A group of municipal care homes wants a companion robot that moves among residents, many of them seated. It talks, shows video calls, reminds people of their medicine, makes rounds and returns to its charger by itself. It turns its face to whoever speaks, nods, and gestures with two arms; it carries nothing. Staff have too little time for these small contacts, and no time to look after a machine.

It works indoors on hard floors, among walking frames, tables, ramps and stair heads. Residents will take hold of its head and arms, and these must give way unharmed. Cups get spilled over it, and it is wiped down daily. Staff must be able to stop it at once, and to push it aside with a flat battery. The homes' technician changes fuses without dismantling it.

The homes buy by open tender. Price weighs as much as function: this is a middle-priced product, to be kept in repair for years.

| Need | Target or limit |
|---|---|
| Volume | 150 a year |
| Height, head in any position | at most 1,350 mm |
| Middle of the face above the floor | 950 to 1,200 mm |
| Width and length, arms hanging | at most 600 x 600 mm |
| Mass | at most 50 kg |
| Speed | at least 0.7 m/s |
| Emergency stop, full speed, level floor | within 0.3 m |
| Running time | 8 h at a mean draw of 80 W |
| Recharge | within 10 h |
| Ramp | 1:12, drive and hold |
| Door sills | 8 mm, forward and in reverse |
| Head | turns 50° each way, looks up 15° |
| Arms | lift 75° forward |
| Push of a moving arm's tip on a person | at most 15 N |
| Hand's pull on an arm's tip | 100 N, any direction, no damage |
| Safety | ISO 13482 |

The designer's answer:

**What the corridor and a resident's hand ask**

I design for 45 kg, which leaves a tenth in hand. On a 1:12 ramp that weight pulls with 45 x 9.81 x 0.083 = 37 N. With 170 mm wheels this is 3.1 N m, or 1.6 N m a wheel. The hardest load on the structure is a hand: 100 N at the tip of an arm 336 mm long puts 34 N m into the shoulder.

**Turning on the spot**

Two driven wheels stand in the middle of the base, with two castors ahead of them and two behind. The robot then turns within a circle of about 570 mm. With the driven wheels 143 mm back and castors only in front, the front corners would sweep about 800 mm, too much among chairs.

Hub motors need no gearbox, belt or guard. Each gives 4 N m rated and has a spring-applied brake of 3 N m, which closes without current. Two Bowden cables from a knob on the chest open both brakes by hand, so a robot with a flat battery can be pushed.

**Keeping six wheels on the floor**

On a rigid base the driven wheels would hang 6.4 mm in the air at the foot of a ramp (0.083 x 148 x 158 / 306). So each motor sits in a milled steel swing arm that drops 7 mm and rises 12 mm at the wheel. A spring gives 43 N at 208 mm from the pivot, which is 60 N at the axle, 150 mm from it. With motor and arm, each tyre bears about 96 N. The pivot lies low, 74 mm up, so a newton of drive shifts only 74/150 = 0.49 N on or off the tyres.

The castors are 40 mm. Larger ones would lift the chassis plate and the 6 kg battery on it. The price is poor climbing over sills.

**A skeleton inside the bell**

A self-supporting shell would save parts, but its formed plastic would have to take the 34 N m from an arm. Instead, a 5 mm steel chassis plate carries four 20 x 20 aluminium posts, two 3 mm steel decks and a 4 mm aluminium shoulder plate. The heaviest plate lies lowest. Plates and brackets are laser-cut and bent, which needs no tools at this volume. Posts are sawn and tapped.

**A head that holds itself and still gives way**

The face, whose middle is about 1,050 mm up, carries a 10.1-inch touch display.

For turning, a hollow sleeve runs in two 35 x 47 x 7 bearings. Its 25 mm bore passes the head's leads, and as the head turns only 60° each way, a slack loop replaces a slip ring. A 0.6 N m motor drives it through 30 and 90 teeth, which gives 1.8 N m. A brass pinion runs against an acetal gear.

For nodding, I estimate a 2.7 kg head with its mass 90 mm ahead of the pivot: 2.4 N m. A servo would have to hold that all day, and would drop the head when power is cut. A single-start worm with a 40-tooth wheel locks itself. At 40% efficiency it gives 0.2 x 40 x 0.4 = 3.2 N m.

A locked worm can't yield, and 100 N on the brow, 240 mm from the pivot, would put 24 N m on its teeth. So a friction clutch sits between the wheel and the head and slips at 4 N m (2 x 0.3 x 610 N x 10.9 mm). Turning has its own clutch, at 3 N m on the head. Encoders behind the clutches read the true position, and steel pins end the travel.

**Arms that can be pulled**

The bell widens downward, so the shoulder axes tilt 12.5° and the arms hang along its flanks. An arm fixed straight to its servo would bend the 8 mm output shaft at about 670 MPa. Instead, a hollow 12 mm steel shaft runs in two 12 x 28 x 8 bearings, 24 mm apart. The pull puts 33.6 / 0.024 = 1.4 kN on each, which can bear 2.4 kN. Inside the arm an aluminium spine takes the pull past the plastic to a hub that stands metal on metal on the shaft.

A 6 N m servo turns the shaft through a 3 N m clutch. With the arm's own weight the tip can push with about (3 + 0.9) / 0.336 = 12 N.

**Skins for 150 a year**

The two shells are 780 mm high. Injection tools that size suit far larger volumes, so shells, skirt, neck cone and belly hatch are vacuum-formed in ABS and routed. This asks for draft, round corners and no undercut. The seam runs 65 mm ahead of the centre, which leaves each shoulder hole whole in the rear shell.

The head shell, face rim and arm halves need bosses and wells inside. Forming can't give these, so they are injection-moulded, with 2.5 mm walls. Small fittings that follow the curved skins, such as ears, toes and the neck cone's feet, are printed in nylon powder.

**Seeing edges and stopping**

A laser scanner looks out through a dark slot 119 mm up. Depth cameras cover the floor, table tops and the way back, and three sensors look down ahead for stairs. Two more sit behind the rear castors and lead them by 68 mm when the robot backs, at 0.15 m/s. That is why the rear castors stand well inside the base.

The stop button has two contacts. One cuts the drives' supply; the other drops the brake relay and disables the drives.

**Power and leads**

A 25.9 V, 30 Ah pack holds 777 Wh. An 8 A charger feeds it through brass pins on the back or a socket: the pack may take 10 A, the socket 12, and leads of 1 mm² or more carry the 8. Their fuse is 15 A, as one of 10 A would run at 80% of its rating for hours. Leads rise through lined slots in the decks or pass their edges, and none runs outside. Foam seals the neck and both side seams against spills.

**Putting it together and opening it**

Wheels, scanner and battery go onto the chassis first, then posts, decks and boards. Nodding and shoulder drives are built on the bench. Every motor is tried before the shells go on; head and arms follow. The fuse block for computer, display, sensors and joint board lies behind the belly hatch. The fuses on the two boards don't, so the technician's need is missed for these. They must move into a larger block behind the hatch, in which each has its own feed. Its place, and a way between the decks for longer leads of up to 20 A, are to be worked out. The rear shell comes off only after the arms, which costs time in larger repairs.

**Against the brief**

- Height: met, about 1,220 mm with the head fully back.
- Face: met, 1,033 to 1,097 mm over the nod.
- Width and length: met, about 495 x 506 mm over arms, safety edge and charging pins.
- Mass: met by estimate, 45 kg; to be weighed.
- Speed: met, 540°/s on an 85 mm radius is 0.8 m/s.
- Emergency stop: 6 N m of braking gives 71 N and 0.2 m, plus 0.04 m for each 50 ms of delay. Met by calculation if relay and brakes act within about 0.1 s, which is to be measured, and on a dry floor, where the tyres need a grip of about 0.45; wet floors are to be tested.
- Running time: 777 / 80 = 9.7 h, so met with a new pack if the draw stays at 80 W, which is to be tested. The robot switches off at 5%, so the pack must be replaced once it has lost about an eighth (640 / 738 Wh).
- Recharge: met, even with the robot left running. At 80 W it takes 3 of the charger's 8 A, which leaves 5 for the pack: 30 / 5 = 6 h plus the taper. A 5 A charger would leave 2, and need 15 h. How warm the pins get in the dock at 8 A is to be tested.
- Ramp: the torque is met, with brakes of 6 N m against 3.1. At the foot the wheels drop 6.9 mm where 6.4 is needed, and each tyre then bears only about 48 N, so driving over it is to be tested.
- Sills: forward an estimated 10 mm, to be tested. Reverse is missed, at about 3 mm: the robot must turn round to cross one. Castors for 8 mm would be about 107 mm across (40 x 8 / 3) and lift the battery, so the buyer is to be asked whether turning will do.
- Head and arms: met, 60° each way, 20° up, and 90° forward.
- Push of an arm: 12 N once it presses; the first knock of the moving arm is to be tested.
- Pull on an arm: missed with the arm raised forward, where about 72 N towards the rear tip the braked robot (442 x 0.128 / 0.79), or about 62 N up and back (442 x 0.128 / 0.92); the wider base described at the end must cure this. With the arm hanging, a sideways pull brings the steel hanger to 281 MPa of its 355. The shoulder plate round its screws is to be tested, and so are stop pin and dowel under a pull along the swing.
- A hand on the head: not shown. Once the clutch slips, 100 N on the brow leaves 24 - 4 = 20 N m for the nodding stops, or 1.1 kN at 18 mm. Their pins and aluminium seats are to be worked out, and those of the turning stops too.
- Stair heads: straight ahead the sensors look 0.5 m past the front castors, against a stop of 0.2 m plus the delay; in reverse it is 68 mm against 20. Slanting approaches and turns on the spot are to be tested.
- ISO 13482: not shown; the risk assessment and the reliability of the safety functions are to be worked out before release.
- Spills, also through the fan's open grille, and daily wiping: to be tested.
- Volume and price: not costed, nor is the share of the moulds for head and arms at 150 a year. Both must be worked out before the tender.

The main weakness is stability. A push of about 50 N on the face tips the robot (442 N x 0.128 m / 1.05 m gives 54 N with the rear castors turned inward), and the front castors begin to lift at an estimated 31 N. It is no support to lean on: the instructions tell staff so, and a card in the box, which they hang up where the robot runs, tells residents. The castors must also move outward on every side, within the 600 mm and, with low ballast if needed, the 50 kg, until 100 N on a raised arm's tip tips the robot in no direction. That widens the turning circle, which must stay below the 800 mm that are too much among chairs; the drop sensors must still lead the castors in reverse by more than it takes to stop, and the wheels must still reach the floor at a ramp's foot. Neither this base nor the larger fuse block is in the model that follows yet, and both hold up its release.

design.py (build123d, millimetres) builds the pieces and their assembly, and ends with product, the parts list, where each made piece names the folder of its shop programs. Its other words: bodies: what moves as one, the first standing still; joins: how the copies of a body hold; joints: a tree, each at 0 in the pose drawn; stops: copies that meet at the end of a range; couples: gears, screws, belts and cables; rolls: how it runs on the floor; springs: their two ends; cables: drawn only; order: each copy with the way it comes from, and how far; show: about six seconds of the product at work; along: threaded on before the wire is fixed; yearly: how many are made in a year; spec: the ratings, loads, sizes and flows of such a product; drives: what moves each axis. Part 1 of 5:

FILE: design.py
"""Eldercare companion robot: two hub motors, a head that turns and nods, and two paddle arms.

The robot faces -x; its left side is -y.
"""

import math
from bisect import bisect
from collections import namedtuple
from contextlib import contextmanager
from functools import cache
from itertools import accumulate

from build123d import *


SIDES = (-1, 1)  # left, right
UP = (Align.CENTER, Align.CENTER, Align.MIN)
DOWN = (Align.CENTER, Align.CENTER, Align.MAX)
CLEAR = {2.5: 2.9, 3: 3.4, 4: 4.5, 5: 5.5, 6: 6.6, 8: 9}  # ISO 273 clearance holes
PITCHES = {2.5: 0.45, 3: 0.5, 4: 0.7, 5: 0.8, 6: 1, 8: 1.25}
FINE = {8: 1}  # the drop sensors' thread
PILOT = 2.3  # for 2.9 screws that cut their own thread
CLINCH_HOLE = 5.4  # for M4 self-clinching nuts
SINK_D = 9  # countersink for ISO 10642 M4
BOND = 0.1  # glue line
SHUT_OFF = 3  # lean of the faces on which two mould halves shut
CORNER_R, BOSS_R = 1.3, 0.7  # inside corners of the mouldings: half a wall between walls, and a quarter at the foot of a boss behind a face that shows
PRESS = 0.02  # interference of dowels; bearings' outer rings have half of it

# ---------------------------------------------------------------- body skin
# z, front, back, half width, fullness of the back
BODY = [(20, -233, 233, 238, 2.9), (80, -239, 240, 243, 2.9), (190, -240, 241, 245, 2.95), (320, -236, 232, 239, 2.9), (450, -224, 215, 224, 2.85),
        (590, -203, 187, 196, 2.75), (700, -183, 157, 172, 2.75), (790, -161, 132, 152, 2.75), (870, -132, 106, 124, 2.65)]
FRONT_FULLNESS, BODY_DRAFT = 2.2, 1.5
SEAM_X, SEAM_GAP = -65, 1  # the seam runs straight on behind the arms, where a bow would undercut the forming tool
WALL, SHELL_Z, SHELL_TOP = 4, 75, 856
RIM = {-1: (832, 838, 92, 128), 1: (839, 846, 62, 104)}  # top edge, front and back: z in the middle, z and y on the way up, y at the top
WEDGE = [(-120, 824), (-167, 803), (-212, 718), (-150, 645)]  # side outline of the chest wedge
WEDGE_HALF, WEDGE_DRAFT, WEDGE_R = 76, 12, 9
CHEST_WINDOW, CHEST_RISE, DEPTH_WINDOW, WINDOW_R = (111, 69), 1, (76, 12), 3.5  # the display's active area is 108 x 65
DEPTH_CAMERA, DEPTH_SCREWS, DEPTH_PLUG_X, CRADLE_T = (90, 25, 25), (45, 0), -35, 3
HATCH_Z, HATCH_SIZE, HATCH_R, HATCH_WALL, HATCH_BASE_X = 500, (232, 172), 22, 4, -184
HATCH_OPENING, HATCH_SCREWS = (150, 140), (184, 130)
SLOT_Z, SLOT_HEIGHT, SLOT_END_X = 119, 34, -143  # the scanner's slot
WINDOW_WALL, WINDOW_LAP = 2, 7
SONARS, SONAR_D = [(y, z) for z in (200, 330) for y in (-75, 0, 75)], 16
# Three floor sensors look 0.5 m ahead of the front castors, the outer two wide of the body. Sockets: hole, length, barrel, tilt, offset of the barrel
FLOOR_SENSOR_Y, FLOOR_SENSOR_Z, FLOOR_SENSOR_SPLAY, SENSOR_SOCKET, SENSOR_LENGTH = 100, 375, 14, (26, 12, 12, 45, -3), 24
# The rear camera looks out through a dark collar in the back pane, with no glass before its own. The front one looks up to table tops and beyond
REAR_CAMERA_Z, CAMERA_SOCKET, CAMERA_LENGTH, COLLAR_D, COLLAR_GAP, LENS_PROUD = 521, (44, 5, 20, 25, -3), 28, 28, 0.3, 2
FRONT_CAMERA_Z, FRONT_SOCKET = 632, (26, 12, 20, 0, 0)
PANEL_Z, PANEL_SIZE, PANEL_R = 501, (217, 122), 56  # dark oval on the back
PANEL_PROUD, PANEL_SUNK, PANEL_DEPTH, PANEL_BACK_X, PANEL_DRAFT, PANEL_GAP = 2, 5, 21, 150, 4, 0.8
PANE_SIZE, PANE_R, PANE_BEND, PANE_T, PANE_GAP, PANE_LEDGE, PANE_SCREW_ANGLE = (194, 101), 45, 480, 2, 0.5, 5, 10  # its middle is a dark pane that passes infrared
RECESS_R = (4, 10)  # at the floor and at the rim
GRILLE_Z, GRILLE_D, GRILLE_PITCH, GRILLE_HOLE = 766, 62, 7, 3.5
BUTTON_Z, BUTTON_HOLE, PINHOLE_Z, PINHOLE_D = 701, 22.5, 654, 4
STOP_AT, RELEASE_AT = (690, 118), (625, 125)  # z and y of the stop button and the brake release, on the right of the chest and clear of the arm
TAB_Z, TAB_SIZE, TAB_PROUD = 826, (34, 14), 8
BAY_Z, BAY_SIZE, BAY_R, BAY_FLOOR_X, BAY_DRAFT = 144, (58, 110), 21, 230, 22  # the charging bay
CONTACT_Z, CONTACT_PITCH, CONTACT_D, CONTACT_TIP_X, CONTACT_BLOCK_X, SOCKET_Z = 137, 21, 8, 258, 240, 185
CONTACT_STUD, CONTACT_THREAD, CONTACT_NUT_T, TERMINAL_T = 23, 12, 3.2, 1.6
SEAM_SCREW_X, SEAM_SCREW_Z = -56, (173, 352)
TOP_SCREW_X, TOP_SCREW_Z = -74, 767  # just ahead of the arm, and so ahead of the straight seam
LOW_SCREW_X, LOW_SCREW_Y, LOW_SCREW_Z = 98, 70, 86
MID_SCREW, HIGH_SCREW = (-84, 621), (56, 806)  # x, z
SKIRT_Z, SKIRT_TOP, SKIRT_WALL, SKIRT_R, SKIRT_PROUD = 24, 74.5, 4, 7, 0.4
SEAM_CUTTER, SKIRT_SEAM = 10, 0.3  # the line down the skirt's back is a shallow flute
TOE_R, TOE_HEIGHT, TOE_WALL = 48, 53, 2.5
BUMPER_Z, BUMPER_SIZE, BUMPER_LEAD, BUMPER_LEAD_D = 58, (140, 20, 8), (48, 64), 5  # the safety edge on the bow, 6 ahead of the shell: width, height, depth; y and z of its lead
SEAM_TAPE, SEAM_TAPE_INSET = (3, 1.3), 0.5  # sponge tape, which the shells squeeze by a quarter

# neck cone: z, front, back, half width
NECK = [(818, -170, 134, 184), (843, -126, 110, 145), (864, -96, 91, 104), (890, -66, 74, 72), (917, -53, 61, 57), (945, -47, 55, 51), (966, -43, 51, 47)]
NECK_WALL, NECK_GAP, NECK_TOP = 2.5, 1.3, 958
NECK_PLATE_Z, NECK_PLATE, NECK_PLATE_T = 943, (28, 23), 1.2  # under the nape
NECK_FEET, NECK_FOOT_PITCH = (-104, 92), 40
NECK_SEAL_T, NECK_SEAL_REACH, NECK_SEAL_SQUEEZE = 4, 6, 1.2  # a sponge lip under the cone's edge, which bends against the shells' wall

# ---------------------------------------------------------------- head skin, in the head's frame: x back from the seam, z up the face
HEAD_AT, HEAD_TILT, HEAD_WALL, HEAD_GAP = (-104, 0, 1040), 14, 2.5, 0.5
# x, half width, top, bottom, fullness
FACE = [(-26, 120, 133, -124, 3.3), (-24, 129, 142, -133, 3.3), (-19, 135, 149, -139, 3.3), (-10, 139, 154, -143, 3.3), (0, 140, 156, -144, 3.3)]
SKULL = [(0, 140, 156, -144, 3.3), (30, 139, 154, -143, 3.25), (60, 135, 151, -140, 3.1), (90, 127, 145, -135, 2.9), (118, 114, 134, -123, 2.7), (142, 96, 117, -104, 2.55),
         (161, 74, 94, -78, 2.45), (174, 50, 68, -46, 2.3), (181, 26, 44, -12, 2.2), (183, 8, 26, 10, 2.2)]
# crest and its front end: x and z of the crown, half width, angle of the crown's normal from the face's up
CREST = [(-2, 167, 53, 0), (30, 165, 52, 4), (68, 161, 51, 10), (108, 150, 50, 21), (143, 132, 50, 38), (168, 105, 49, 56), (183, 72, 49, 71), (191, 35, 48, 84), (192, 2, 47, 94),
         (174, -20, 40, 100)]
BROW = [(2, 167, 53, 0), (-9, 165, 52, 0), (-17, 158, 49, 0), (-22, 140, 42, 0)]
CREST_DEPTH = 56
EAR_AT, EAR_SPLAY, EAR_R, EAR_HEIGHT, EAR_DISH_R, EAR_BUTTON_R = (51, 136, 10), 9, 46, 16, 25, 10
SPEAKER_HOLE = -26  # under the ear's centre
NAPE_TOP, NAPE_HALF, NAPE_SCREW, NAPE_SEAT_X = 16, (63, 81), (64, -45), 140  # half widths at its top and at the chin
NAPE_NOTCH = [(40, -25), (47, -44), (55, -60), (60, -86), (67, -102), (100, -102)]  # y, z: the neck's way through the nape cover
HEAD_SCREWS, HEAD_WELL_D = [(68, 122), (94, -100)], 11.4  # y, z; across the wells in which they sit
LENS_SIZE, LENS_R, LENS_Z, LENS_T, LENS_LAP = (230, 190), 36, 6, 2, 5
FACE_BOSSES, MIC_Z, MIC_PITCH = [(52, 118), (52, -106)], 114, 22

# ---------------------------------------------------------------- arm skin, in the shoulder's frame: z out along the axis, y up the arm
SHOULDER_AT, SHOULDER_TILT, ARM_HANG = (-5, 152, 790), 12.5, 4.2
ARM_TOP, ARM_BOTTOM, ARM_WALL = 9, -270, 2.5  # centres of the two round ends
# height, radius at the top end, radius at the bottom end
ARM_ROOT = [(3, 48, 66), (5.5, 47.9, 65.9), (8, 45, 63), (11, 43, 60.5)]
ARM_COVER = [(11, 42.2, 59.7), (13, 42.1, 59.6), (25, 38, 56), (28.5, 36, 54), (30, 33, 51)]
ARM_BEVEL, ARM_BEVEL_ANGLE, ARM_SCREW_Y = -304, 32, -313
LIGHT_Y, LIGHT_SIZE = -240, (100, 12)
ARM_BOSS_D, ARM_HOOKS, ARM_SLIDE = 44, [(-24, -40), (24, -40)], 7  # the cover slides down into two keyholes
ARM_HOOK_BOSS, ARM_SCREW_BOSS, ARM_WELL_D = 5.8, 5, 7.5
ARM_HUB_D, ARM_NOSE_D, ARM_BORE, SPINE_BORE, LIGHT_PLUG_Y = 37, 32, 10, 9, -45
SPINE_T, SPINE_WIDTHS, SPINE_END, SPINE_SCREWS = 8, (30, 16), -290, [(0, -90), (0, -280)]
SHOULDER_HOLE, FELT_D, FELT_Z, FELT_T = 50, 51, -9, 10  # the shell squeezes the felt by 13%

CHASSIS_Z, CHASSIS_T, CHASSIS_INSET = 53, 5, 9
CHASSIS_TOP = CHASSIS_Z + CHASSIS_T
CASTORS = [(x, side * y) for side in SIDES for x, y in ((-163, 173), (143, 140))]
CASTOR_D, CASTOR_WIDTH, CASTOR_WHEEL, CASTOR_TRAIL, CASTOR_HOLE = 40, 30, 10, 15, 80
WHEEL_D, WHEEL_WIDTH, WHEEL_Y, AXLE_D, AXLE_FLAT, AXLE_PLAY = 170, 46, 170, 16, 6.5, 0.1
WHEEL_Z, WHEEL_WELL = WHEEL_D / 2, (184, 56)
# The pivot lies low and far ahead: a newton of drive shifts 0.49 N onto the tyres, or off them in reverse
SWING_Y, SWING_Z, SWING_WIDTH, SWING_AXLE, SWING_TAIL = 126, 74, 24, 150, 208  # the last two from the pivot to the axle and to the spring
AXLE_RISE = WHEEL_Z - SWING_Z
SWING_EYE_R, SWING_TOP, TAIL_TOP, SWING_UNDER, SWING_END, SWING_ROD_HOLE, CLAMP_PITCH, CLAMP_T = 11, 17, 6, -4, 224, 11, 30, 8
SWING_OUTLINE = [(-SWING_EYE_R, -SWING_EYE_R), (14, -SWING_EYE_R), (32, SWING_UNDER), (SWING_END, SWING_UNDER), (SWING_END, TAIL_TOP), (190, TAIL_TOP), (178, SWING_TOP), (120, SWING_TOP),
                 (90, SWING_EYE_R), (-SWING_EYE_R, SWING_EYE_R)]
PIVOT_D, PIVOT_PLAY, BUSH_D, BUSH_LENGTH, PIVOT_LENGTH = 10, 0.04, 12, 8, 52
BLOCK_SIZE, BLOCK_GAP, BLOCK_FLOOR, BLOCK_SCREWS, BLOCK_THREAD = (32, 44, 28), 26.4, 4, (22, 35), 13
# 3.6 N/mm and 43 N, which is 7 N/mm at the wheel: with motor and arm each tyre bears 96 N, and 48 N when it has dropped to its pad. The castors keep 55% of the weight.
# The springs unload faster than the weight leans, so the robot does not flop: 31 N on the face begin to lift the front castors, and it stands up to 49 N
SPRING_D, SPRING_WIRE, SPRING_COILS, SPRING_FITTED, SPRING_FREE = 24, 2.5, 11, 60, 72
SPRING_Z = SWING_Z + TAIL_TOP
BUFFER_D, BUFFER_HEIGHT, DROOP_PAD_T, CAP_T, CAP_SPIGOT, BOLT_LENGTH = 16, 10, 2, 4, 32, 110
SKIRT_POSTS, SKIRT_POST = [(-200, -40), (-200, 40), (205, -50), (205, 50), (-112, -195), (-112, 195), (108, -186), (108, 186)], 25
DROP_SENSORS, DROP_HOLE = [(196, side * 130) for side in SIDES], 16  # they lead the rear castors by 68 mm when the robot backs
SCANNER_X, SCANNER_POST, SCANNER_HOLES = -168, 30, (44, 62)
BATTERY_X, BATTERY_SIZE, TRAY_T, STRAP_WIDTH, STRAP_SCREWS = 15, (250, 130, 122), 1.5, 60, (36, 168)
PAD_T, PAD_SQUEEZE = 8, 2.6

# ---------------------------------------------------------------- frame and electronics
POST, POST_X, POST_Y, PLATE_Z, PLATE_T = 20, (-75, 72), 78, 819, 4
POSTS = [(x, side * POST_Y) for side in SIDES for x in POST_X]
PLATE_TOP = PLATE_Z + PLATE_T
DECK_Z, DECK_T, ANGLE_T, ANGLE_LEG, ANGLE_HOLE = (300, 590), 3, 3, 27, 17
LOWER_DECK, UPPER_DECK, DECK_WING = (270, 320), (240, 240), (34, 352)
CABLE_SLOT_AT, CABLE_SLOT, GROMMET_WALL = (25, 104), (60, 22), 2
GLANDS, GLAND_D, GLAND_HEIGHT = [(8, side * 72) for side in SIDES], 16, 25  # they grip the hub motors' cables
BRACKET_T, BRACKET_WIDTH, BRACKET_FOOT, BRACKET_HOLE = 2.5, 16, 32, 22
BRACKET_REACH = 0.7 * BRACKET_WIDTH  # from its screw to where the curved shell rests on it
LUG_FRONT, LUG_REAR, LUG_HEIGHT, LUG_T, TOP_LUG_T = 25, 11, 24, 10, 6.5  # the top lugs slide past the shoulders
DRIVER_X, DRIVER_SIZE, DRIVER_HOLES = -55, (150, 97, 31), (140, 70)
BRAKE_AT, BRAKE_SIZE, BRAKE_HOLES = (95, 134), (50, 36, 26), (58, 0)
CONVERTER_AT, CONVERTER_SIZE, CONVERTER_HOLES = (-60, 124), (74, 58, 24), (86, 0)
COMPUTER_X, COMPUTER_SIZE, COMPUTER_HOLES = -48, (120, 110, 42), (100, 122)
IMU_AT, IMU_SIZE, IMU_HOLES = (-35, -104), (26, 22, 10), (34, 0)
RADIO_AT, RADIO_SIZE, RADIO_HOLES = (-35, 104), (34, 24, 14), (42, 0)
SENSOR_HUB_X, SENSOR_HUB_SIZE, SENSOR_HUB_HOLES = -88, (60, 104, 20), (0, 114)
FUSE_X, FUSE_SIZE, FUSE_HOLES, FUSE_FOOT = -92, (44, 84, 30), (0, 94), 3.5  # under the upper deck, behind the belly hatch
BOARD_POST, BOARD_T, BOARD_EDGE, BOARD_R = 10, 1.6, 4.5, 3
POWER_BOARD_X, POWER_BOARD = 82, (100, 124)
JOINT_BOARD_X, JOINT_BOARD = 70, (80, 116)
POWER_PLUGS = {"battery": (-24, -54), "dock": (14, -54), "socket": (29, -54), "logic": (-42, 24), "wheels": (-24, 54), "drives": (22, 54),
               "button": (43, -16), "inhibit": (43, 0), "stop": (43, 14), "brakes": (43, 30), "computer": (35.5, 1.5)}
JOINT_PLUGS = {"drives": (17, -52), "bus": (33, 0), "fan": (12, 41), "yaw motor": (-33, -24), "yaw encoder": (-33, -3), "pitch": (-33, 20),
               "left servo": (-20, -52), "left encoder": (-3, -52), "left light": (-5, -41), "right servo": (-20, 52), "right encoder": (-3, 52), "right light": (-5, 41)}
FAN_SIZE, FAN_T, FAN_HOLES, FAN_PLATE, FAN_PLATE_T = 60, 15, 50, (176, 70), 3

# ---------------------------------------------------------------- the neck's slip clutches
# On a hub's seat a nut presses three DIN 2093 C discs, in series, on a plate that two flats key to the hub; the driven piece lies between two dry linings, mu 0.3.
# The nut is set on the bench with a torque wrench; 0.1 mm of wear costs 5% of the torque, 8% in yaw
Clutch = namedtuple("Clutch", "seat outside flats lead driven disc_t disc_set nut_flats nut_t")
PITCH_CLUTCH = Clutch(14, 28, 12, 1, 3, 0.8, 1.36, 21, 7)  # discs of 1.8 free height: 2 x 0.3 x 610 N x 10.9 mm = 4 N m
YAW_CLUTCH = Clutch(10, 20, 8.5, 0.75, 9, 0.5, 0.84, 16, 5)  # discs of 1.15 free height: 2 x 0.3 x 213 N x 7.8 mm = 1 N m, and 3 N m at the head
LINING_T, PRESSURE_PLATE_T, DISCS, SEAT_PLAY, RING_PLAY = 1.5, 2, 3, 0.04, 0.2

# ---------------------------------------------------------------- head yaw
YAW_X, YAW_RANGE, OVERRUN = 4, 60, 5
BEARINGS = {"6807": (35, 47, 7), "6001": (12, 28, 8), "688": (8, 16, 5), "626": (6, 19, 6)}
YAW_BODY_D, YAW_FLANGE_D, YAW_FLANGE_T, YAW_DROP, YAW_PCD = 58, 90, 5, 28, 80  # z from the top of the shoulder plate
SLEEVE_BORE, SLEEVE_SHOULDER_D, SLEEVE_FLANGE_D, SLEEVE_END = 25, 39, 76, -41
YAW_GEAR_Z, YAW_GEAR_T, YAW_GEAR_SCREWS, SLEEVE_TOP, SLEEVE_SCREWS = 11, 8, (50, 20), 25, (16, 60)
YAW_STOP_R, STOP_D = 33, 5  # the stops bear 10 N m from a hand
YAW_READER_SCREWS = [(24.5, -10), (24.5, 10)]
MODULE, BACKLASH, CENTRE_PLAY, YAW_TEETH, PINION_TEETH = 1, 0.1, 0.15, 90, 30
PINION_X = YAW_X - MODULE * (YAW_TEETH + PINION_TEETH) / 2 - CENTRE_PLAY
PINION_HUB, HUB_D, MOTOR_SHAFT_D, SHAFT_FLAT = 5.5, 14, 6, 2.5
YAW_HUB_Z, YAW_HUB_FACE = 2.4, 7  # the slip hub's foot, and from there to its flange's face
YAW_MOTOR_OFFSET, YAW_MOTOR_PCD = 7, 31

# ---------------------------------------------------------------- head pitch, about the pivot
PITCH_AT, PITCH_RANGE = (20, 0, 980), (-7, 20)  # on its stop the chin stays 25 mm off the neck at any yaw, the finger gap of ISO 13854
# The polished worm runs in a throated bronze wheel, in NLGI 2 synthetic worm gear grease: 300 MPa at 3 N m, with one tooth bearing
WORM_PITCH_D, WHEEL_TEETH, WORM_WHEEL_T, WHEEL_HUB, WORM_THREAD, WORM_NECK_D = 14, 40, 6.5, (16, 10.5), 24, 9
WORM_X = -(WORM_PITCH_D + MODULE * WHEEL_TEETH) / 2
BOX_X, BOX_Z, BOX_WIDTH, BOX_SLOT, BOX_SLOT_X, BOX_WINDOW, WORM_BORE = (-41, 14), (-30, 24), 36, 22, -15, (12, 33), 17
BOX_SIDE_SCREWS, BOX_POSTS, BOX_POST, COVER_SCREW_Y, COVER_T = [(-36, -22), (4, -22)], [(x, side * 14.7) for x in (-11.5, 9) for side in SIDES], 20, 13.5, 3
HOOD_SCREW, PITCH_STOP_R, PITCH_STOP_D = (8, 14.5), 18, 6
PAIR_TEETH, PAIR_T, PAIR_Z = 24, 6, -48.5
PITCH_MOTOR_X, PITCH_MOTOR_PCD, MOTOR_PLATE_T = WORM_X + MODULE * PAIR_TEETH, 22, 2
UPRIGHT_T, UPRIGHT_WIDTH, UPRIGHT_TOP, UPRIGHT_FOOT = 3, 54, -15, 18
# The right carrier is the clutch's driven piece, outside the gearbox and away from its grease; the left hub is free on the pin, and carries the encoder's ring.
# A hand can lift the head, and the stop pins take what leans on it
PITCH_PIN_LENGTH, WHEEL_PIN_Y, HUB_PIN_Y, CARRIER_Y, CARRIER_T, HUB_FLANGE, HUB_PCD = 67, 7, 23, 31, PITCH_CLUTCH.driven, (28, 4), 21
HUB_NOSE, SLIP_BOSS_D, SLIP_FLANGE_T, PITCH_GROOVE = (10.4, 1), 15, 3, (7.6, 0.9)  # the nose bears on the inner ring alone; the groove takes a DIN 471 circlip of 8
PITCH_STOP_PLAY = 0.2  # at the slot's ends: the pins meet 0.6 degrees past the range, before any shell does
SHIELD, SHIELD_WALL, SHIELD_TOP = [(0, 39), (20, 38), (37, 34)], 2, 12  # y and radius of the round back over which the nape slides
CARRIER_SCREWS, CARRIER_Z = [(side * 16, z) for side in SIDES for z in (5, 40)], (-42, 50)
HEAD_PLATE_T, DISPLAY_Z, DISPLAY_SHIM, VESA, CAMERA_Z, CAMERA_PITCH, SOCKET_HOLE_Z, SOCKET_HOLE = 2, -5, 1.2, 75, 85, 30, 60, (44, 16)
PIVOT_IN_HEAD = (Location(HEAD_AT, (0, HEAD_TILT, 0)).inverse() * Pos(PITCH_AT)).position

# ---------------------------------------------------------------- shoulder drive, in the shoulder's frame
SHOULDER_RANGE = (-20, 90)
ARM_SEAT_Z, ARM_PCD, SHAFT_FLANGE_D, SHAFT_FLANGE_T, SHAFT_BORE, SHAFT_END_Z, LEAD_HOLE_Z = -12, 25, 47, 6, 6, -83, -67.5
ARM_PILOT, ARM_DOWEL, DOWEL_D = (ARM_BORE - 0.04, 3), (ARM_PCD / 2, 45), 3  # diameter and height; radius and angle
# the bearings stand 24 apart: 100 N sideways at the arm's tip puts 1.5 kN on one, which bears 2.4 kN
HOUSING_D, HOUSING_Z, HOUSING_PCD, ARM_STOP_R, ARM_STOP_DEPTH = 49, (-51, -19), 37, 19, 4
# the encoder behind the clutch, as on the pitch axis: ring and read head stand in line, 3 mm clear of the face that the reader is screwed to
ENCODER_RING, RING_LIFT, READER_SCREWS, READER_FOOT, HANGER_BORE = (12.05, 20, 4), 3, [(side * 4.5, 26) for side in SIDES], 2, 23
ARM_STOP_ANGLE = round(sum(SHOULDER_RANGE) / 2 + ARM_HANG)
HANGER_T, HANGER_WIDTH, HANGER_DROP, HANGER_FOOT, HANGER_SCREW = 4, 58, 52, 28, (17, 18)
SERVO_POSTS, SERVO_POST = [(side * 23, y) for side in SIDES for y in (18, -44)], 50
SERVO_Z = HOUSING_Z[0] - HANGER_T - SERVO_POST
SERVO_CASE, SERVO_Y, SERVO_EARS, CLUTCH_Z = (30, 66), -17, (18, 75), (-93, -73)


# ================================================================ curves and smooth bodies
def row_at(rows, station):
    """The sizes at a station, on smooth curves through the rows."""
    k = min(max(bisect([row[0] for row in rows], station) - 1, 0), len(rows) - 2)
    step = rows[k + 1][0] - rows[k][0]
    t = (station - rows[k][0]) / step

    def slope(j, i):
        a, b, c = rows[max(j - 1, 0)], rows[j], rows[min(j + 1, len(rows) - 1)]
        if j in (0, len(rows) - 1):
            return (c[i] - a[i]) / (c[0] - a[0])
        before, after = b[0] - a[0], c[0] - b[0]
        return ((b[i] - a[i]) * after / before + (c[i] - b[i]) * before / after) / (before + after)

    return [(1 + 2 * t) * (1 - t) ** 2 * rows[k][i] + t * (1 - t) ** 2 * step * slope(k, i) + t * t * (3 - 2 * t) * rows[k + 1][i] + t * t * (t - 1) * step * slope(k + 1, i)
            for i in range(1, len(rows[0]))]


def doubled(rows):
    """The rows, with one more between each two: a loft through few sections ripples."""
    return [row_at([(k, *row) for k, row in enumerate(rows)], j / 2) for j in range(2 * len(rows) - 1)]


def polar(radius, degrees, centre=(0, 0)):
    return centre[0] + radius * math.cos(math.radians(degrees)), centre[1] + radius * math.sin(math.radians(degrees))


def oval_point(a, b, fullness, degrees):
    """A point of an oval with half axes a and b: fullness 2 is an ellipse, 4 nearly a rectangle."""
    c, s = polar(1, degrees)
    reach = (abs(c) ** fullness + abs(s) ** fullness) ** (-1 / fullness)
    return a * c * reach, b * s * reach


def closed(points):
    return Wire([Edge.make_spline(points, periodic=True, parameters=list(range(len(points) + 1)))])


def body_level(point, end=None):
    """Below zero inside the body's skin, above zero outside. end: -1 for the front half, 1 for the rear."""
    front, back, half, fullness = row_at(BODY, point.Z)
    end = end or (1 if point.X > SEAM_X else -1)
    depth, n, run = (back - SEAM_X, fullness, point.X - SEAM_X) if end > 0 else (SEAM_X - front, FRONT_FULLNESS, SEAM_X - point.X)
    return ((max(run, 0) / depth) ** n + abs(point.Y / (half - run * math.tan(math.radians(BODY_DRAFT)))) ** n) ** (1 / n) - 1


def body_normal(point, end=None):
    return Vector(*(body_level(point + step, end) - body_level(point - step, end) for step in (Vector(0.1, 0, 0), Vector(0, 0.1, 0), Vector(0, 0, 0.1)))).normalized()


def crossing(level, start, way, reach=400):
    """Where a line from inside a skin leaves it."""
    low, high = 0, reach
    for _ in range(26):
        middle = (low + high) / 2
        low, high = (middle, high) if level(Vector(start) + Vector(way) * middle) < 0 else (low, middle)
    return Vector(start) + Vector(way) * low


def on_body(start, way):
    """The plane that touches the body's skin there: z points out, x lies level."""
    point = crossing(body_level, start, way)
    return Plane(point, x_dir=Vector(0, 0, 1).cross(body_normal(point)), z_dir=body_normal(point))


def on_back(z, y=0):
    return on_body((0, y, z), (1, 0, 0))


def on_front(z, y=0):
    return on_body((SEAM_X, y, z), (-1, 0, 0))


def on_side(x, z, side):
    return on_body((x, 0, z), (0, side, 0))


def sag(plane, radius):
    """How far the skin falls away from a touching plane, at that radius."""
    return max(-plane.to_local_coords(crossing(body_level, plane.from_local_coords((*polar(radius, angle), -20)), plane.z_dir, 40)).Z for angle in range(0, 360, 15))


@cache
def skin_points(z, end):
    """Points and normals round one half of the body at height z, from the left to the right, starting past the seam."""
    front, back, half, fullness = row_at(BODY, z)
    depth, n = (back - SEAM_X, fullness) if end > 0 else (SEAM_X - front, FRONT_FULLNESS)
    lean = math.tan(math.radians(BODY_DRAFT))
    arc = [(-0.12 * depth, -1), *(oval_point(depth, 1, n, degrees) for degrees in (-90, -83, -72, -60, -48, -36, -24, -12))]
    arc = [*arc, (depth, 0), *((run, -share) for run, share in arc[::-1])]
    points = [Vector(SEAM_X + end * run, share * (half - lean * run), z) for run, share in arc]
    return [(point, body_normal(point, end)) for point in points]


def body_points(z, end, inset=0):
    return [point - Vector(n.X, n.Y, 0) * (inset / (1 - n.Z ** 2)) for point, n in skin_points(z, end)]


def body_section(z, end, inset):
    points, waist = body_points(z, end, inset), body_points(450, end)
    run = [0, *accumulate((b - a).length for a, b in zip(waist, waist[1:]))]
    return Wire([Edge.make_spline(points, parameters=[s / run[-1] for s in run]), Edge.make_line(points[-1], points[0])])


@cache
def body_form(end, inset=0):
    """The front (-1) or rear (1) half of the bell, inset below its skin."""
    return Solid.make_loft([body_section(z, end, inset) for z in range(BODY[0][0], BODY[-1][0] + 1, 34)])


def body_ring(z, inset=0):
    """Points all round the body at height z, from the middle of the back."""
    rear, front = body_points(z, 1, inset)[3:-3], body_points(z, -1, inset)[3:-3]
    left, right = (body_points(z, 1, inset)[k] for k in (1, -2))
    ring = [*rear, right, *front[::-1], left]
    return ring[len(rear) // 2:] + ring[:len(rear) // 2]


@cache
def skirt_form(inset=0):
    """A pan with a round bottom edge."""
    waist = body_ring(CHASSIS_Z)
    run = [0, *accumulate((b - a).length for a, b in zip(waist, waist[1:] + waist[:1]))]
    heights = (SKIRT_Z + inset, CHASSIS_Z, SKIRT_TOP + 8 + inset)
    pan = Solid.make_loft([Wire([Edge.make_spline(body_ring(z, inset - SKIRT_PROUD), periodic=True, parameters=[s / run[-1] for s in run])]) for z in heights])
    return pan.fillet(SKIRT_R - inset, pan.edges().sort_by(Axis.Z)[:1])


def side_prism(points, width=700):
    """A side outline (x, z), drawn right across the robot."""
    with BuildPart() as prism:
        with BuildSketch(Plane.XZ):
            Polygon(*points, align=None)
        extrude(amount=width / 2, both=True)
    return prism.part


def slab(x0, x1, z0, z1):
    return side_prism([(x0, z0), (x1, z0), (x1, z1), (x0, z1)])


def rim_outline(end):
    """What is trimmed off above a shell's top edge, seen along x."""
    low, middle, y, top_y = RIM[end]
    with BuildSketch(Plane.YZ) as outline:
        with BuildLine():
            centre = ThreePointArc((-y, middle), (0, low), (y, middle))
            for side in SIDES:
                TangentArc((side * y, middle), (side * top_y, SHELL_TOP), tangent=(centre % (side > 0)) * side)
            Polyline((-top_y, SHELL_TOP), (-top_y - 20, SHELL_TOP + 20), (top_y + 20, SHELL_TOP + 20), (top_y, SHELL_TOP))
        make_face()
    return outline.sketch


@cache
def wedge_form(inset=0):
    """The chest wedge, with drafted cheeks and round edges."""
    tip = WEDGE[2][0]
    with BuildPart() as wedge:
        add(side_prism([*WEDGE, (-100, WEDGE[-1][1]), (-100, WEDGE[0][1])]))
        for side in (-1, 1):
            split(bisect_by=Plane((tip, side * WEDGE_HALF, 0), z_dir=(-polar(1, WEDGE_DRAFT)[1], side * polar(1, WEDGE_DRAFT)[0], 0)), keep=Keep.BOTTOM)
        if inset:
            offset(amount=-inset, kind=Kind.INTERSECTION)
        fillet([e for e in wedge.edges() if e.center().X < -135 and e.center().Z > WEDGE[-1][1] + 10], WEDGE_R - inset)
    return wedge.part


def neck_point(z, degrees, inset=0):
    def skin(z, degrees):
        front, back, half = row_at(NECK, z)
        x, y = oval_point((back - front) / 2, half, 2 + max(880 - z, 0) / 80, degrees)
        return Vector((front + back) / 2 + x, y, z)

    normal = (skin(z, degrees + 1) - skin(z, degrees - 1)).cross(skin(z + 1, degrees) - skin(z - 1, degrees)).normalized()
    return skin(z, degrees) - Vector(normal.X, normal.Y, 0) * (inset / (1 - normal.Z ** 2))


@cache
def neck_form(inset=0):
    """The trumpet."""
    heights = [NECK[0][0] - inset, *range(NECK[0][0] + 13, NECK[-1][0] + 1, 15)]
    return Solid.make_loft([closed([neck_point(z, 22.5 * k, inset) for k in range(16)]) for z in heights])


def neck_foot_point(degrees, gap, inset=0):
    """Where the cone comes within that gap of the shells' inner face."""
    low, high = NECK[0][0], 880
    for _ in range(16):
        z = (low + high) / 2
        point = neck_point(z, degrees, inset)
        low, high = (z, high) if body_level(point + body_normal(point) * (WALL + gap)) > 0 else (low, z)
    return point


@cache
def neck_edge():
    """The cone's outline in plan: it ends just inside the shells."""
    return Face(closed([Vector(*tuple(neck_foot_point(degrees, NECK_GAP))[:2]) for degrees in range(0, 360, 12)]))


def head_section(x, half, top, bottom, fullness, inset=0):
    shrink = 1 - inset / 143
    ring = [oval_point(half * shrink, (top - bottom) / 2 * shrink, fullness, 270 + 18 * k) for k in range(20)]
    return closed([Vector(x, y, (top + bottom) / 2 + z) for y, z in ring])


def crest_form(rows, inset=0):
    """The raised band from brow to nape."""
    sections, rows = [], doubled(rows)
    for k, (x, z, half, angle) in enumerate(rows):
        along, up = Vector(polar(1, angle)[0], 0, -polar(1, angle)[1]), Vector(polar(1, angle)[1], 0, polar(1, angle)[0])
        crown = Vector(x, 0, z) - along * math.copysign(inset, rows[1][0] - rows[0][0]) * (k / (len(rows) - 1)) ** 4
        ring = [oval_point(half - inset, CREST_DEPTH / 2 - inset, 4, 270 + 22.5 * j) for j in range(16)]
        sections.append(closed([crown + Vector(0, y, 0) + up * (h - CREST_DEPTH / 2) for y, h in ring]))
    return Solid.make_loft(sections)


@cache
def skull_form(inset=0):
    """The head behind the seam, without its crest."""
    return Solid.make_loft([head_section(x * (1 - inset / SKULL[-1][0]) - (x == 0), *rest, inset) for x, *rest in doubled(SKULL)])


@cache
def head_form(inset=0):
    """Outside, the crest runs into the skull with a radius."""
    head = skull_form(inset) + crest_form(CREST, inset)
    if inset:
        return head
    head = head.split(Plane.YZ.offset(-HEAD_GAP), Keep.TOP).solid()
    return head.fillet(CORNER_R, [edge for edge in head.edges() if (edge @ 0.5).X > 0 and (edge @ 0.5).Z > 0])


@cache
def face_form(inset=0):
    """The head ahead of the seam."""
    return Solid.make_loft([head_section(x * (1 + inset / FACE[0][0]) + (x == 0), *rest, inset) for x, *rest in FACE]) + crest_form(BROW, inset)


def arm_outline(top, bottom):
    """Two round ends and the straight sides between them."""
    lean = math.degrees(math.asin((bottom - top) / (ARM_TOP - ARM_BOTTOM)))
    a, b = (polar(top, angle, (0, ARM_TOP)) for angle in (lean, 180 - lean))
    c, d = (polar(bottom, angle, (0, ARM_BOTTOM)) for angle in (180 - lean, lean))
    return Wire([Edge.make_three_point_arc(a, (0, ARM_TOP + top), b), Edge.make_line(b, c), Edge.make_three_point_arc(c, (0, ARM_BOTTOM - bottom), d), Edge.make_line(d, a)])


def arm_form(rows, inset=0):
    return Solid.make_loft([Pos(0, 0, z) * arm_outline(top - inset, bottom - inset) for z, top, bottom in rows], ruled=True)


def grid(pitch, centre=(0, 0)):
    """The corners of a rectangle; two points if one side is 0."""
    return sorted({(centre[0] + a * pitch[0] / 2, centre[1] + b * pitch[1] / 2) for a in SIDES for b in SIDES})


def circle_of(diameter, count, start=0):
    return [polar(diameter / 2, start + 360 * k / count) for k in range(count)]


def mirrored(points):
    return [(side * a, b) for side in SIDES for a, b in points]


def drill(points, diameter, depth=None, plane=Plane.XY):
    """Holes into the part being built, down from a plane; right through if no depth is given."""
    with Locations(*[plane.location * Pos(*point) for point in points]):
        Cylinder(diameter / 2, depth or 600, align=DOWN if depth else Align.CENTER, mode=Mode.SUBTRACT)


def tap(points, size, depth, plane=Plane.XY):
    """Blind tapped holes, with the tap drill's run-out."""
    drill(points, size, depth, plane)
    drill(points, size - PITCHES[size], depth + 3 * PITCHES[size], plane)


def turned(*profile):
    """A half section (radius, z), ready to revolve about z."""
    with BuildSketch(Plane.XZ) as half:
        Polygon(*profile, align=None)
    return half.sketch


def folded(path, thickness):
    """The section of a bent strip along its middle line (x, z); the inner radius is one thickness."""
    with BuildSketch(Plane.XZ) as section:
        with BuildLine():
            FilletPolyline(*path, radius=1.5 * thickness)
        trace(line_width=thickness)
    return section.sketch


def ring_outline(z, inset):
    """The body's outline at height z as a chain of arcs."""
    points = [(round(p.X, 1), round(p.Y, 1)) for p in body_ring(z, inset)]
    with BuildSketch() as outline:
        with BuildLine():
            for k in range(0, len(points), 2):
                ThreePointArc(points[k], points[k + 1], points[(k + 2) % len(points)])
        make_face()
    return outline.sketch


def gear_face(teeth, shift=0):
    """Involute teeth of 20 degrees, the first on +x; shift moves their profile outward."""
    pitch, pressure = MODULE * teeth / 2, math.radians(20)
    base, root, tip = pitch * math.cos(pressure), pitch + shift - 1.25 * MODULE, pitch + shift + MODULE

    def half_angle(radius):
        angle = math.acos(min(base / radius, 1))
        return math.degrees((math.pi * MODULE / 2 + 2 * shift * math.tan(pressure) - BACKLASH) / (2 * pitch) + math.tan(pressure) - pressure - math.tan(angle) + angle)

    edges, step = [], 360 / teeth
    for k in range(teeth):
        rising, falling = ([polar(r, k * step + way * half_angle(r)) for r in (root, pitch + shift, tip)] for way in SIDES)
        edges += [Edge.make_three_point_arc(*rising), Edge.make_line(rising[2], falling[2]), Edge.make_three_point_arc(*falling[::-1]),
                  Edge.make_line(falling[0], polar(root, (k + 1) * step - half_angle(root)))]
    return Face(Wire(edges))


# ================================================================ frames
def outward(origin, side, tilt=0):
    """z to that side and up by tilt, y up."""
    return Plane(origin, x_dir=(-side, 0, 0), z_dir=(0, side * polar(1, tilt)[0], polar(1, tilt)[1])).location


def shoulder_frame(side):
    return outward((SHOULDER_AT[0], side * SHOULDER_AT[1], SHOULDER_AT[2]), side, SHOULDER_TILT)


def arm_frame(side):
    return shoulder_frame(side) * Rot(0, 0, side * ARM_HANG)


def hanger_frame(side):
    return shoulder_frame(side) * Plane((0, 0, HOUSING_Z[0]), x_dir=(0, 1, 0), z_dir=(0, 0, -1)).location


def ear_frame(side):
    x, y, z = EAR_AT
    return Plane((x, side * y, z), x_dir=(0, 0, 1), z_dir=(polar(1, EAR_SPLAY)[1], side * polar(1, EAR_SPLAY)[0], 0)).location


def wedge_plane(k, along):
    """On the wedge's upper (1) or lower (2) face, that far from its tip."""
    a, b = (Vector(x, 0, z) for x, z in WEDGE[k:k + 2])
    down = (b - a).normalized()
    return Plane((b - down * along) if k == 1 else (a + down * along), x_dir=(0, -1, 0), z_dir=(down.Z, 0, -down.X))


def lug_frame(x, z, side):
    """At a screw beside the seam; x points away from the seam."""
    skin = on_side(x, z, side)
    return Plane(skin.origin, x_dir=skin.x_dir * (-side if x > SEAM_X else side), z_dir=skin.z_dir)


def barrel_frame(socket, height=1):
    """In a sensor's socket: at the mouth of its slanting bore, z along the line of sight."""
    return Pos(0, socket[4], height) * Rot(socket[3], 0, 0)


def bracket_frame(skin, foot_z):
    """Under or over a shell screw, on the face that carries its bracket; x points out."""
    inner = skin.origin - skin.z_dir * (WALL + BOND + sag(skin, BRACKET_REACH))
    return Plane((inner.X, inner.Y, foot_z), x_dir=(skin.z_dir.X, skin.z_dir.Y, 0), z_dir=(0, 0, 1)).location


def plan(place):
    return place.position.X, place.position.Y


HEAD_FRAME = Location(HEAD_AT, (0, HEAD_TILT, 0))
FACE_FRAME = HEAD_FRAME * Plane.YZ.location  # x across the face, y up it, z back into the head
YAW_FRAME, PITCH_FRAME = Pos(YAW_X, 0, PLATE_TOP), Pos(PITCH_AT)
FLIP = Rot(180, 0, 0)
CHEST, CHEST_UNDER = wedge_plane(1, 48), wedge_plane(2, 22)
CHEST_DISPLAY = CHEST.location * Pos(0, CHEST_RISE, -WALL - BOND)
STOP_SKIN, RELEASE_SKIN, BUTTON_SKIN = on_front(*STOP_AT), on_front(*RELEASE_AT), on_back(BUTTON_Z)
FLOOR_SENSOR_SKINS = [Plane(on_front(FLOOR_SENSOR_Z, k * FLOOR_SENSOR_Y).location * Rot(0, 0, -k * FLOOR_SENSOR_SPLAY)) for k in (-1, 0, 1)]
CAMERA_SKIN = on_back(REAR_CAMERA_Z).offset(BOND - PANEL_DEPTH)
PANE = on_back(PANEL_Z + 1).offset(-PANEL_SUNK).location
COLLAR_TOP = PANEL_DEPTH - PANEL_SUNK  # level with the pane
COLLAR, REAR_CAMERA = CAMERA_SKIN.location * Pos(0, CAMERA_SOCKET[4], COLLAR_TOP), barrel_frame(CAMERA_SOCKET, COLLAR_TOP + LENS_PROUD)
COLLAR_IN_PANE, FRONT_CAMERA_SKIN, BUMPER_SKIN = plan(PANE.inverse() * COLLAR), on_front(FRONT_CAMERA_Z), on_front(*BUMPER_LEAD[::-1])
PANE_SKINS = [Plane(PANE * Pos(0, 0, -PANE_BEND) * Rot(0, side * PANE_SCREW_ANGLE, 0) * Pos(0, 0, PANE_BEND)) for side in SIDES]
SONAR_SKINS = [on_front(z, y) for y, z in SONARS]
HATCH_SKINS = [on_front(z, y) for y, z in grid(HATCH_SCREWS, (0, HATCH_Z))]
SEAM_SKINS = [lug_frame(SEAM_SCREW_X, z, side) for z in SEAM_SCREW_Z for side in SIDES]
TOP_SKINS = [lug_frame(TOP_SCREW_X, TOP_SCREW_Z, side) for side in SIDES]
# the shell brackets: the skin at their screws, and the height of their feet
BRACKETS = {"Low": ([on_front(LOW_SCREW_Z, side * LOW_SCREW_Y) for side in SIDES] + [on_side(LOW_SCREW_X, LOW_SCREW_Z, side) for side in SIDES], CHASSIS_TOP),
            "Middle": ([on_side(*MID_SCREW, side) for side in SIDES], DECK_Z[1] + DECK_T), "High": ([on_side(*HIGH_SCREW, side) for side in SIDES], PLATE_TOP)}
BRACKET_FRAMES = {level: [bracket_frame(skin, z) for skin in skins] for level, (skins, z) in BRACKETS.items()}
BRACKET_SCREWS = {level: [plan(frame * Pos(-BRACKET_HOLE, 0)) for frame in frames] for level, frames in BRACKET_FRAMES.items()}
FRONT_SCREW_SKINS = BRACKETS["Low"][0][:2] + BRACKETS["Middle"][0]
REAR_SCREW_SKINS = SEAM_SKINS + BRACKETS["Low"][0][2:] + BRACKETS["High"][0]
HANGER_CORNER = ((PLATE_Z - HANGER_T / 2 - SHOULDER_AT[2] - (HOUSING_Z[0] - HANGER_T / 2) * polar(1, SHOULDER_TILT)[1]) / polar(1, SHOULDER_TILT)[0], HANGER_T / 2)
HANGER_PATH = [(-HANGER_DROP, HANGER_T / 2), HANGER_CORNER, polar(HANGER_FOOT, 90 - SHOULDER_TILT, HANGER_CORNER)]
HANGER_SEAT = Plane((polar(HANGER_SCREW[0], 90 - SHOULDER_TILT, HANGER_CORNER)[0], 0, polar(HANGER_SCREW[0], 90 - SHOULDER_TILT, HANGER_CORNER)[1]), x_dir=(0, 1, 0),
                    z_dir=(polar(1, SHOULDER_TILT)[0], 0, -polar(1, SHOULDER_TILT)[1]))
HANGER_SCREWS = [plan(hanger_frame(side) * HANGER_SEAT.location * Pos(way * HANGER_SCREW[1], 0)) for side in SIDES for way in SIDES]
DECK_SCREWS = [(x + math.copysign(POST / 2 + ANGLE_HOLE, x), y) for x, y in POSTS]
PIVOTS = [(-SWING_AXLE, side * SWING_Y) for side in SIDES]
SPRINGS = [(SWING_TAIL - SWING_AXLE, side * SWING_Y) for side in SIDES]
YAW_MOTOR_SCREWS = [polar(YAW_MOTOR_PCD / 2, a, (-YAW_MOTOR_OFFSET, 0)) for a in (60, 120, 240, 300)]
PITCH_MOTOR_SCREWS = circle_of(PITCH_MOTOR_PCD, 4, 45)
YAW_STOPS = [polar(YAW_STOP_R, side * (YAW_RANGE + OVERRUN + round(math.degrees(STOP_D / YAW_STOP_R)))) for side in SIDES]
BAY_FLOOR = Plane.YZ.offset(BAY_FLOOR_X)
CONTACTS, CONTACT_SCREWS = [(0, CONTACT_Z + k * CONTACT_PITCH) for k in (-1, 0, 1)], mirrored([(10, BAY_Z - BAY_SIZE[1] / 2 + 9)])
BAY_HOLES = {CLEAR[3]: CONTACT_SCREWS, CLEAR[4]: CONTACTS, 12.2: [(0, SOCKET_Z)]}
NECK_FOOT_SCREWS = [(x, side * NECK_FOOT_PITCH / 2) for x in NECK_FEET for side in SIDES]


def board_holes(size, x=0):
    return grid((size[0] - 2 * BOARD_EDGE, size[1] - 2 * BOARD_EDGE), (x, 0))


def grille_holes():
    rise = GRILLE_PITCH * math.sqrt(3) / 2
    spots = [((i + j % 2 / 2) * GRILLE_PITCH, j * rise) for j in range(-6, 7) for i in range(-6, 7)]
    return [(y, GRILLE_Z + z) for y, z in spots if math.hypot(y, z) < GRILLE_D / 2]


# ================================================================ formed shells
def window_on(plane, size):
    """A window in a sloping face, as seen along x: its centre (y, z) and size."""
    return (0, plane.origin.Z), (size[0], size[1] * abs(plane.z_dir.X))

def make_front_shell():
    with BuildPart() as shell:
        add(body_form(-1) + wedge_form())
        add(body_form(-1, WALL) + wedge_form(WALL), mode=Mode.SUBTRACT)
        add(slab(-300, SEAM_X - SEAM_GAP / 2, SHELL_Z, SHELL_TOP), mode=Mode.INTERSECT)
        extrude(rim_outline(-1), amount=300, both=True, mode=Mode.SUBTRACT)
        with BuildSketch(Plane.XZ):  # the scanner's slot
            with Locations((SLOT_END_X - 100, SLOT_Z)):
                SlotOverall(200, SLOT_HEIGHT)
        extrude(amount=300, both=True, mode=Mode.SUBTRACT)
        with BuildSketch(Plane.YZ):
            for centre, size in (window_on(CHEST, CHEST_WINDOW), window_on(CHEST_UNDER, DEPTH_WINDOW)):
                with Locations(centre):
                    RectangleRounded(*size, WINDOW_R)
            with Locations((0, HATCH_Z)):
                RectangleRounded(*HATCH_OPENING, HATCH_R)
        extrude(amount=-300, mode=Mode.SUBTRACT)
        with Locations(*HATCH_SKINS, *FRONT_SCREW_SKINS):
            Cylinder(CLEAR[4] / 2, 12, mode=Mode.SUBTRACT)
        with Locations(*SONAR_SKINS):
            Cylinder(SONAR_D / 2, 12, mode=Mode.SUBTRACT)
        with Locations(*FLOOR_SENSOR_SKINS):
            Cylinder(SENSOR_SOCKET[0] / 2, 14, mode=Mode.SUBTRACT)
        with Locations(FRONT_CAMERA_SKIN):
            Cylinder(FRONT_SOCKET[0] / 2, 14, mode=Mode.SUBTRACT)
        with Locations(STOP_SKIN, RELEASE_SKIN):  # IEC 60947-5-1 holes of 22
            Cylinder(BUTTON_HOLE / 2, 14, mode=Mode.SUBTRACT)
        with BuildPart(mode=Mode.PRIVATE) as sink:  # flush, as the arms sweep over them
            revolve(turned((0, -8), (CLEAR[4] / 2, -8), (CLEAR[4] / 2, (CLEAR[4] - SINK_D) / 2), (SINK_D / 2 + 1, 1), (0, 1)), axis=Axis.Z)
        add([skin.location * Rot(0, 0, 90) * sink.part for skin in TOP_SKINS], mode=Mode.SUBTRACT)
    return shell.part


def back_plug(x, z, size, corner, grow, taper):
    """A round-cornered outline on the back, drawn out from x."""
    with BuildPart() as plug:
        with BuildSketch(Plane.YZ.offset(x)):
            with Locations((0, z)):
                RectangleRounded(size[0] + 2 * grow, size[1] + 2 * grow, corner + grow)
        extrude(amount=70, taper=taper)
    return plug.part


def back_form(inset=0):
    """The rear half of the bell, with the recesses for the back panel and the charging bay."""
    panel = back_plug(PANEL_BACK_X, PANEL_Z, PANEL_SIZE, PANEL_R, inset, -PANEL_DRAFT) - body_form(1, PANEL_DEPTH + inset)
    bay = back_plug(BAY_FLOOR_X - inset, BAY_Z, BAY_SIZE, BAY_R, inset * math.tan(math.radians(45 - BAY_DRAFT / 2)), -BAY_DRAFT)
    with BuildPart() as back:
        add(body_form(1, inset))
        for recess in (panel, bay):
            floor = min(recess.faces(), key=lambda face: face.normal_at().X)
            add(recess.fillet(RECESS_R[0] + inset, floor.edges()), mode=Mode.SUBTRACT)
        fillet([edge for rim in back.faces().sort_by(SortBy.AREA)[-1].inner_wires() for edge in rim.edges()], RECESS_R[1] - inset)
    return back.part


def make_rear_shell():
    with BuildPart() as shell:
        add(back_form())
        add(back_form(WALL), mode=Mode.SUBTRACT)
        add(slab(SEAM_X + SEAM_GAP / 2, 300, SHELL_Z, SHELL_TOP), mode=Mode.INTERSECT)
        extrude(rim_outline(1), amount=300, both=True, mode=Mode.SUBTRACT)
        with BuildSketch(Plane.YZ):
            with Locations(*grille_holes()):
                Circle(GRILLE_HOLE / 2)
        extrude(amount=300, mode=Mode.SUBTRACT)
        for diameter, spots in BAY_HOLES.items():
            drill(spots, diameter, 2 * WALL, BAY_FLOOR.offset(1))
        drill([(0, 0)], PINHOLE_D, 2 * WALL, on_back(PINHOLE_Z).offset(1))
        with Locations(*REAR_SCREW_SKINS):
            Cylinder(CLEAR[4] / 2, 12, mode=Mode.SUBTRACT)
        with Locations(BUTTON_SKIN):  # IEC 60947-5-1 hole of 22
            Cylinder(BUTTON_HOLE / 2, 14, mode=Mode.SUBTRACT)
        with Locations(CAMERA_SKIN):
            Cylinder(CAMERA_SOCKET[0] / 2, 16, mode=Mode.SUBTRACT)
        with Locations(*[shoulder_frame(side) for side in SIDES]):
            Cylinder(SHOULDER_HOLE / 2, 30, mode=Mode.SUBTRACT)
    return shell.part


def make_skirt():
    with BuildPart() as skirt:
        add(skirt_form())
        add(skirt_form(SKIRT_WALL), mode=Mode.SUBTRACT)
        split(bisect_by=Plane.XY.offset(SKIRT_TOP), keep=Keep.BOTTOM)
        with BuildSketch():
            with Locations(*CASTORS):
                Circle(CASTOR_HOLE / 2)
            with Locations(*[(0, side * WHEEL_Y) for side in SIDES]):
                RectangleRounded(*WHEEL_WELL, 8)
            with Locations(*DROP_SENSORS):
                Circle(DROP_HOLE / 2)
            with Locations(*SKIRT_POSTS):
                Circle(CLEAR[4] / 2)
        extrude(amount=CASTOR_D + 5, mode=Mode.SUBTRACT)
        drill([(0, 0)], BUMPER_LEAD_D, 2 * SKIRT_WALL, BUMPER_SKIN.offset(2))
        for x, z in skirt_seam():
            with BuildSketch(Plane.XY.offset(z)):
                with Locations((x, 0)):
                    Circle(SEAM_CUTTER / 2)
        loft(ruled=True, mode=Mode.SUBTRACT)
    return skirt.part


def skirt_seam():
    """The flute's axis, as (x, z)."""
    return [(round(on_back(z).origin.X + SKIRT_PROUD - SKIRT_SEAM + SEAM_CUTTER / 2, 2), z) for z in (SKIRT_Z, CHASSIS_Z, SKIRT_TOP + 1)]


def make_belly_hatch():
    with BuildPart() as hatch:
        with BuildSketch(Plane.YZ.offset(HATCH_BASE_X)):
            with Locations((0, HATCH_Z)):
                RectangleRounded(*HATCH_SIZE, HATCH_R)
        extrude(amount=-55)
        add(body_form(-1, -HATCH_WALL - BOND), mode=Mode.INTERSECT)
        add(body_form(-1, -BOND), mode=Mode.SUBTRACT)
        with Locations(*HATCH_SKINS):
            Cylinder(CLEAR[4] / 2, 20, mode=Mode.SUBTRACT)
    return hatch.part


def make_scanner_window():
    with BuildPart() as window:
        add(slab(-300, SLOT_END_X + WINDOW_LAP, SLOT_Z - SLOT_HEIGHT / 2 - WINDOW_LAP, SLOT_Z + SLOT_HEIGHT / 2 + WINDOW_LAP))
        add(body_form(-1, WALL + BOND), mode=Mode.INTERSECT)
        add(body_form(-1, WALL + BOND + WINDOW_WALL), mode=Mode.SUBTRACT)
    return window.part


def pane_outline(grow):
    with BuildPart() as prism:
        with BuildSketch():
            RectangleRounded(PANE_SIZE[0] + 2 * grow, PANE_SIZE[1] + 2 * grow, PANE_R + grow)
        extrude(amount=30, both=True)
    return prism.part


def pane_bend(inset):
    return Solid.make_cylinder(PANE_BEND - inset, 200, Plane((0, -100, -PANE_BEND), x_dir=(0, 0, -1), z_dir=(0, 1, 0)))


def make_back_pane():
    with BuildPart() as pane:
        add(pane_outline(0))
        add(pane_bend(0), mode=Mode.INTERSECT)
        add(pane_bend(PANE_T), mode=Mode.SUBTRACT)
        with Locations(*[PANE.inverse() * skin.location for skin in PANE_SKINS]):
            Cylinder(CLEAR[3] / 2, 8, mode=Mode.SUBTRACT)
        drill([COLLAR_IN_PANE], COLLAR_D + 2 * COLLAR_GAP)
    return pane.part


def make_neck_cone():
    with BuildPart() as cone:
        add(neck_form())
        add(neck_form(NECK_WALL), mode=Mode.SUBTRACT)
        extrude(neck_edge(), amount=NECK_TOP, dir=(0, 0, 1), mode=Mode.INTERSECT)
    return cone.part


# ================================================================ mouldings: a skin, the room in it, what stands in the room and what is sunk into the skin
def hollowed(skin, room, inside, outside, parting):
    with BuildPart() as piece:
        add(skin)
        add(room.cut(*inside) if inside else room, mode=Mode.SUBTRACT)
        if outside:
            add(outside, mode=Mode.SUBTRACT)
        if parting:
            split(bisect_by=parting)
    return piece.part


def pin_along(plane, at, diameter, length, draft=0.6):
    """A round boss or core pin that widens away from a plane."""
    return Solid.make_cone(diameter / 2, diameter / 2 + length * math.tan(math.radians(draft)), length, plane.shift_origin(plane.from_local_coords(at)))


def round_foot(room, plane, at, diameter, radius):
    """Rounds the corner in which a boss, which rises from that plane, meets the wall."""
    def at_foot(edge):
        points = [plane.to_local_coords(edge @ t) for t in (0, 0.5, 1)]
        return all(math.dist((point.X, point.Y), at) < 0.7 * diameter and point.Z > 1 for point in points)

    return room.solid().fillet(radius, room.edges().filter_by(at_foot))


def nape_way(shrink=0):
    """The opening for neck and nape cover, along x."""
    with BuildPart() as way:
        with BuildSketch(Plane.YZ.offset(-5)) as outline:
            Polygon((NAPE_HALF[0], NAPE_TOP), (-NAPE_HALF[0], NAPE_TOP), (-NAPE_HALF[1], -150), (NAPE_HALF[1], -150), align=None)
            fillet(outline.vertices().group_by(Axis.Y)[-1], 6)
            if shrink:
                offset(amount=-shrink)
        extrude(amount=205, taper=-SHUT_OFF)
    return way.part


def head_shell_parts():
    screws, tubes, bores, lugs, steel = mirrored(HEAD_SCREWS), [], [], [], []
    for at in screws:
        tubes.append(pin_along(Plane.YZ.offset(-3), at, HEAD_WELL_D, 170))
        bores += [pin_along(Plane.YZ.offset(HEAD_WALL), at, 7.8, 170), Solid.make_cylinder(CLEAR[4] / 2, 4, Plane.YZ.shift_origin((0, *at)).offset(-0.5))]
    for side in SIDES:  # lugs for the nape cover's screws
        with BuildPart() as column:
            with BuildSketch(Plane.YZ.offset(NAPE_SEAT_X)):
                with Locations((side * NAPE_SCREW[0], NAPE_SCREW[1])):
                    Circle(3.4)
                with Locations((side * (NAPE_SCREW[0] + 9), NAPE_SCREW[1])):
                    Rectangle(18, 1.8)
            extrude(amount=-NAPE_SEAT_X - 10, taper=-SHUT_OFF)
        with BuildPart() as lug:
            add(column.part)
            split(bisect_by=Plane.YZ.offset(NAPE_SEAT_X - 8))
            with BuildSketch(Plane.YZ.offset(NAPE_SEAT_X - 8)):
                with Locations((side * (NAPE_SCREW[0] + 25), NAPE_SCREW[1])):
                    Rectangle(30, 2.7)
            extrude(amount=30, taper=-0.6)
        steel.append(column.part)
        lugs.append(lug.part)
        bores.append(Solid.make_cylinder(PILOT / 2, 10, Plane.YZ.shift_origin((0, side * NAPE_SCREW[0], NAPE_SCREW[1])).offset(NAPE_SEAT_X - 9)))
    room = head_form(HEAD_WALL).cut(*tubes)
    for at in screws:
        room = round_foot(room, Plane.YZ, at, HEAD_WELL_D, BOSS_R)
    return head_form(), room, lugs, [*bores, nape_way().cut(*steel)], Plane.YZ


def make_head_shell():
    with BuildPart() as shell:
        add(hollowed(*head_shell_parts()))
        with Locations(*[ear_frame(side) for side in SIDES]):  # for the speaker's lead
            with Locations((SPEAKER_HOLE, 0)):
                Cylinder(3, 20, mode=Mode.SUBTRACT)
    return shell.part
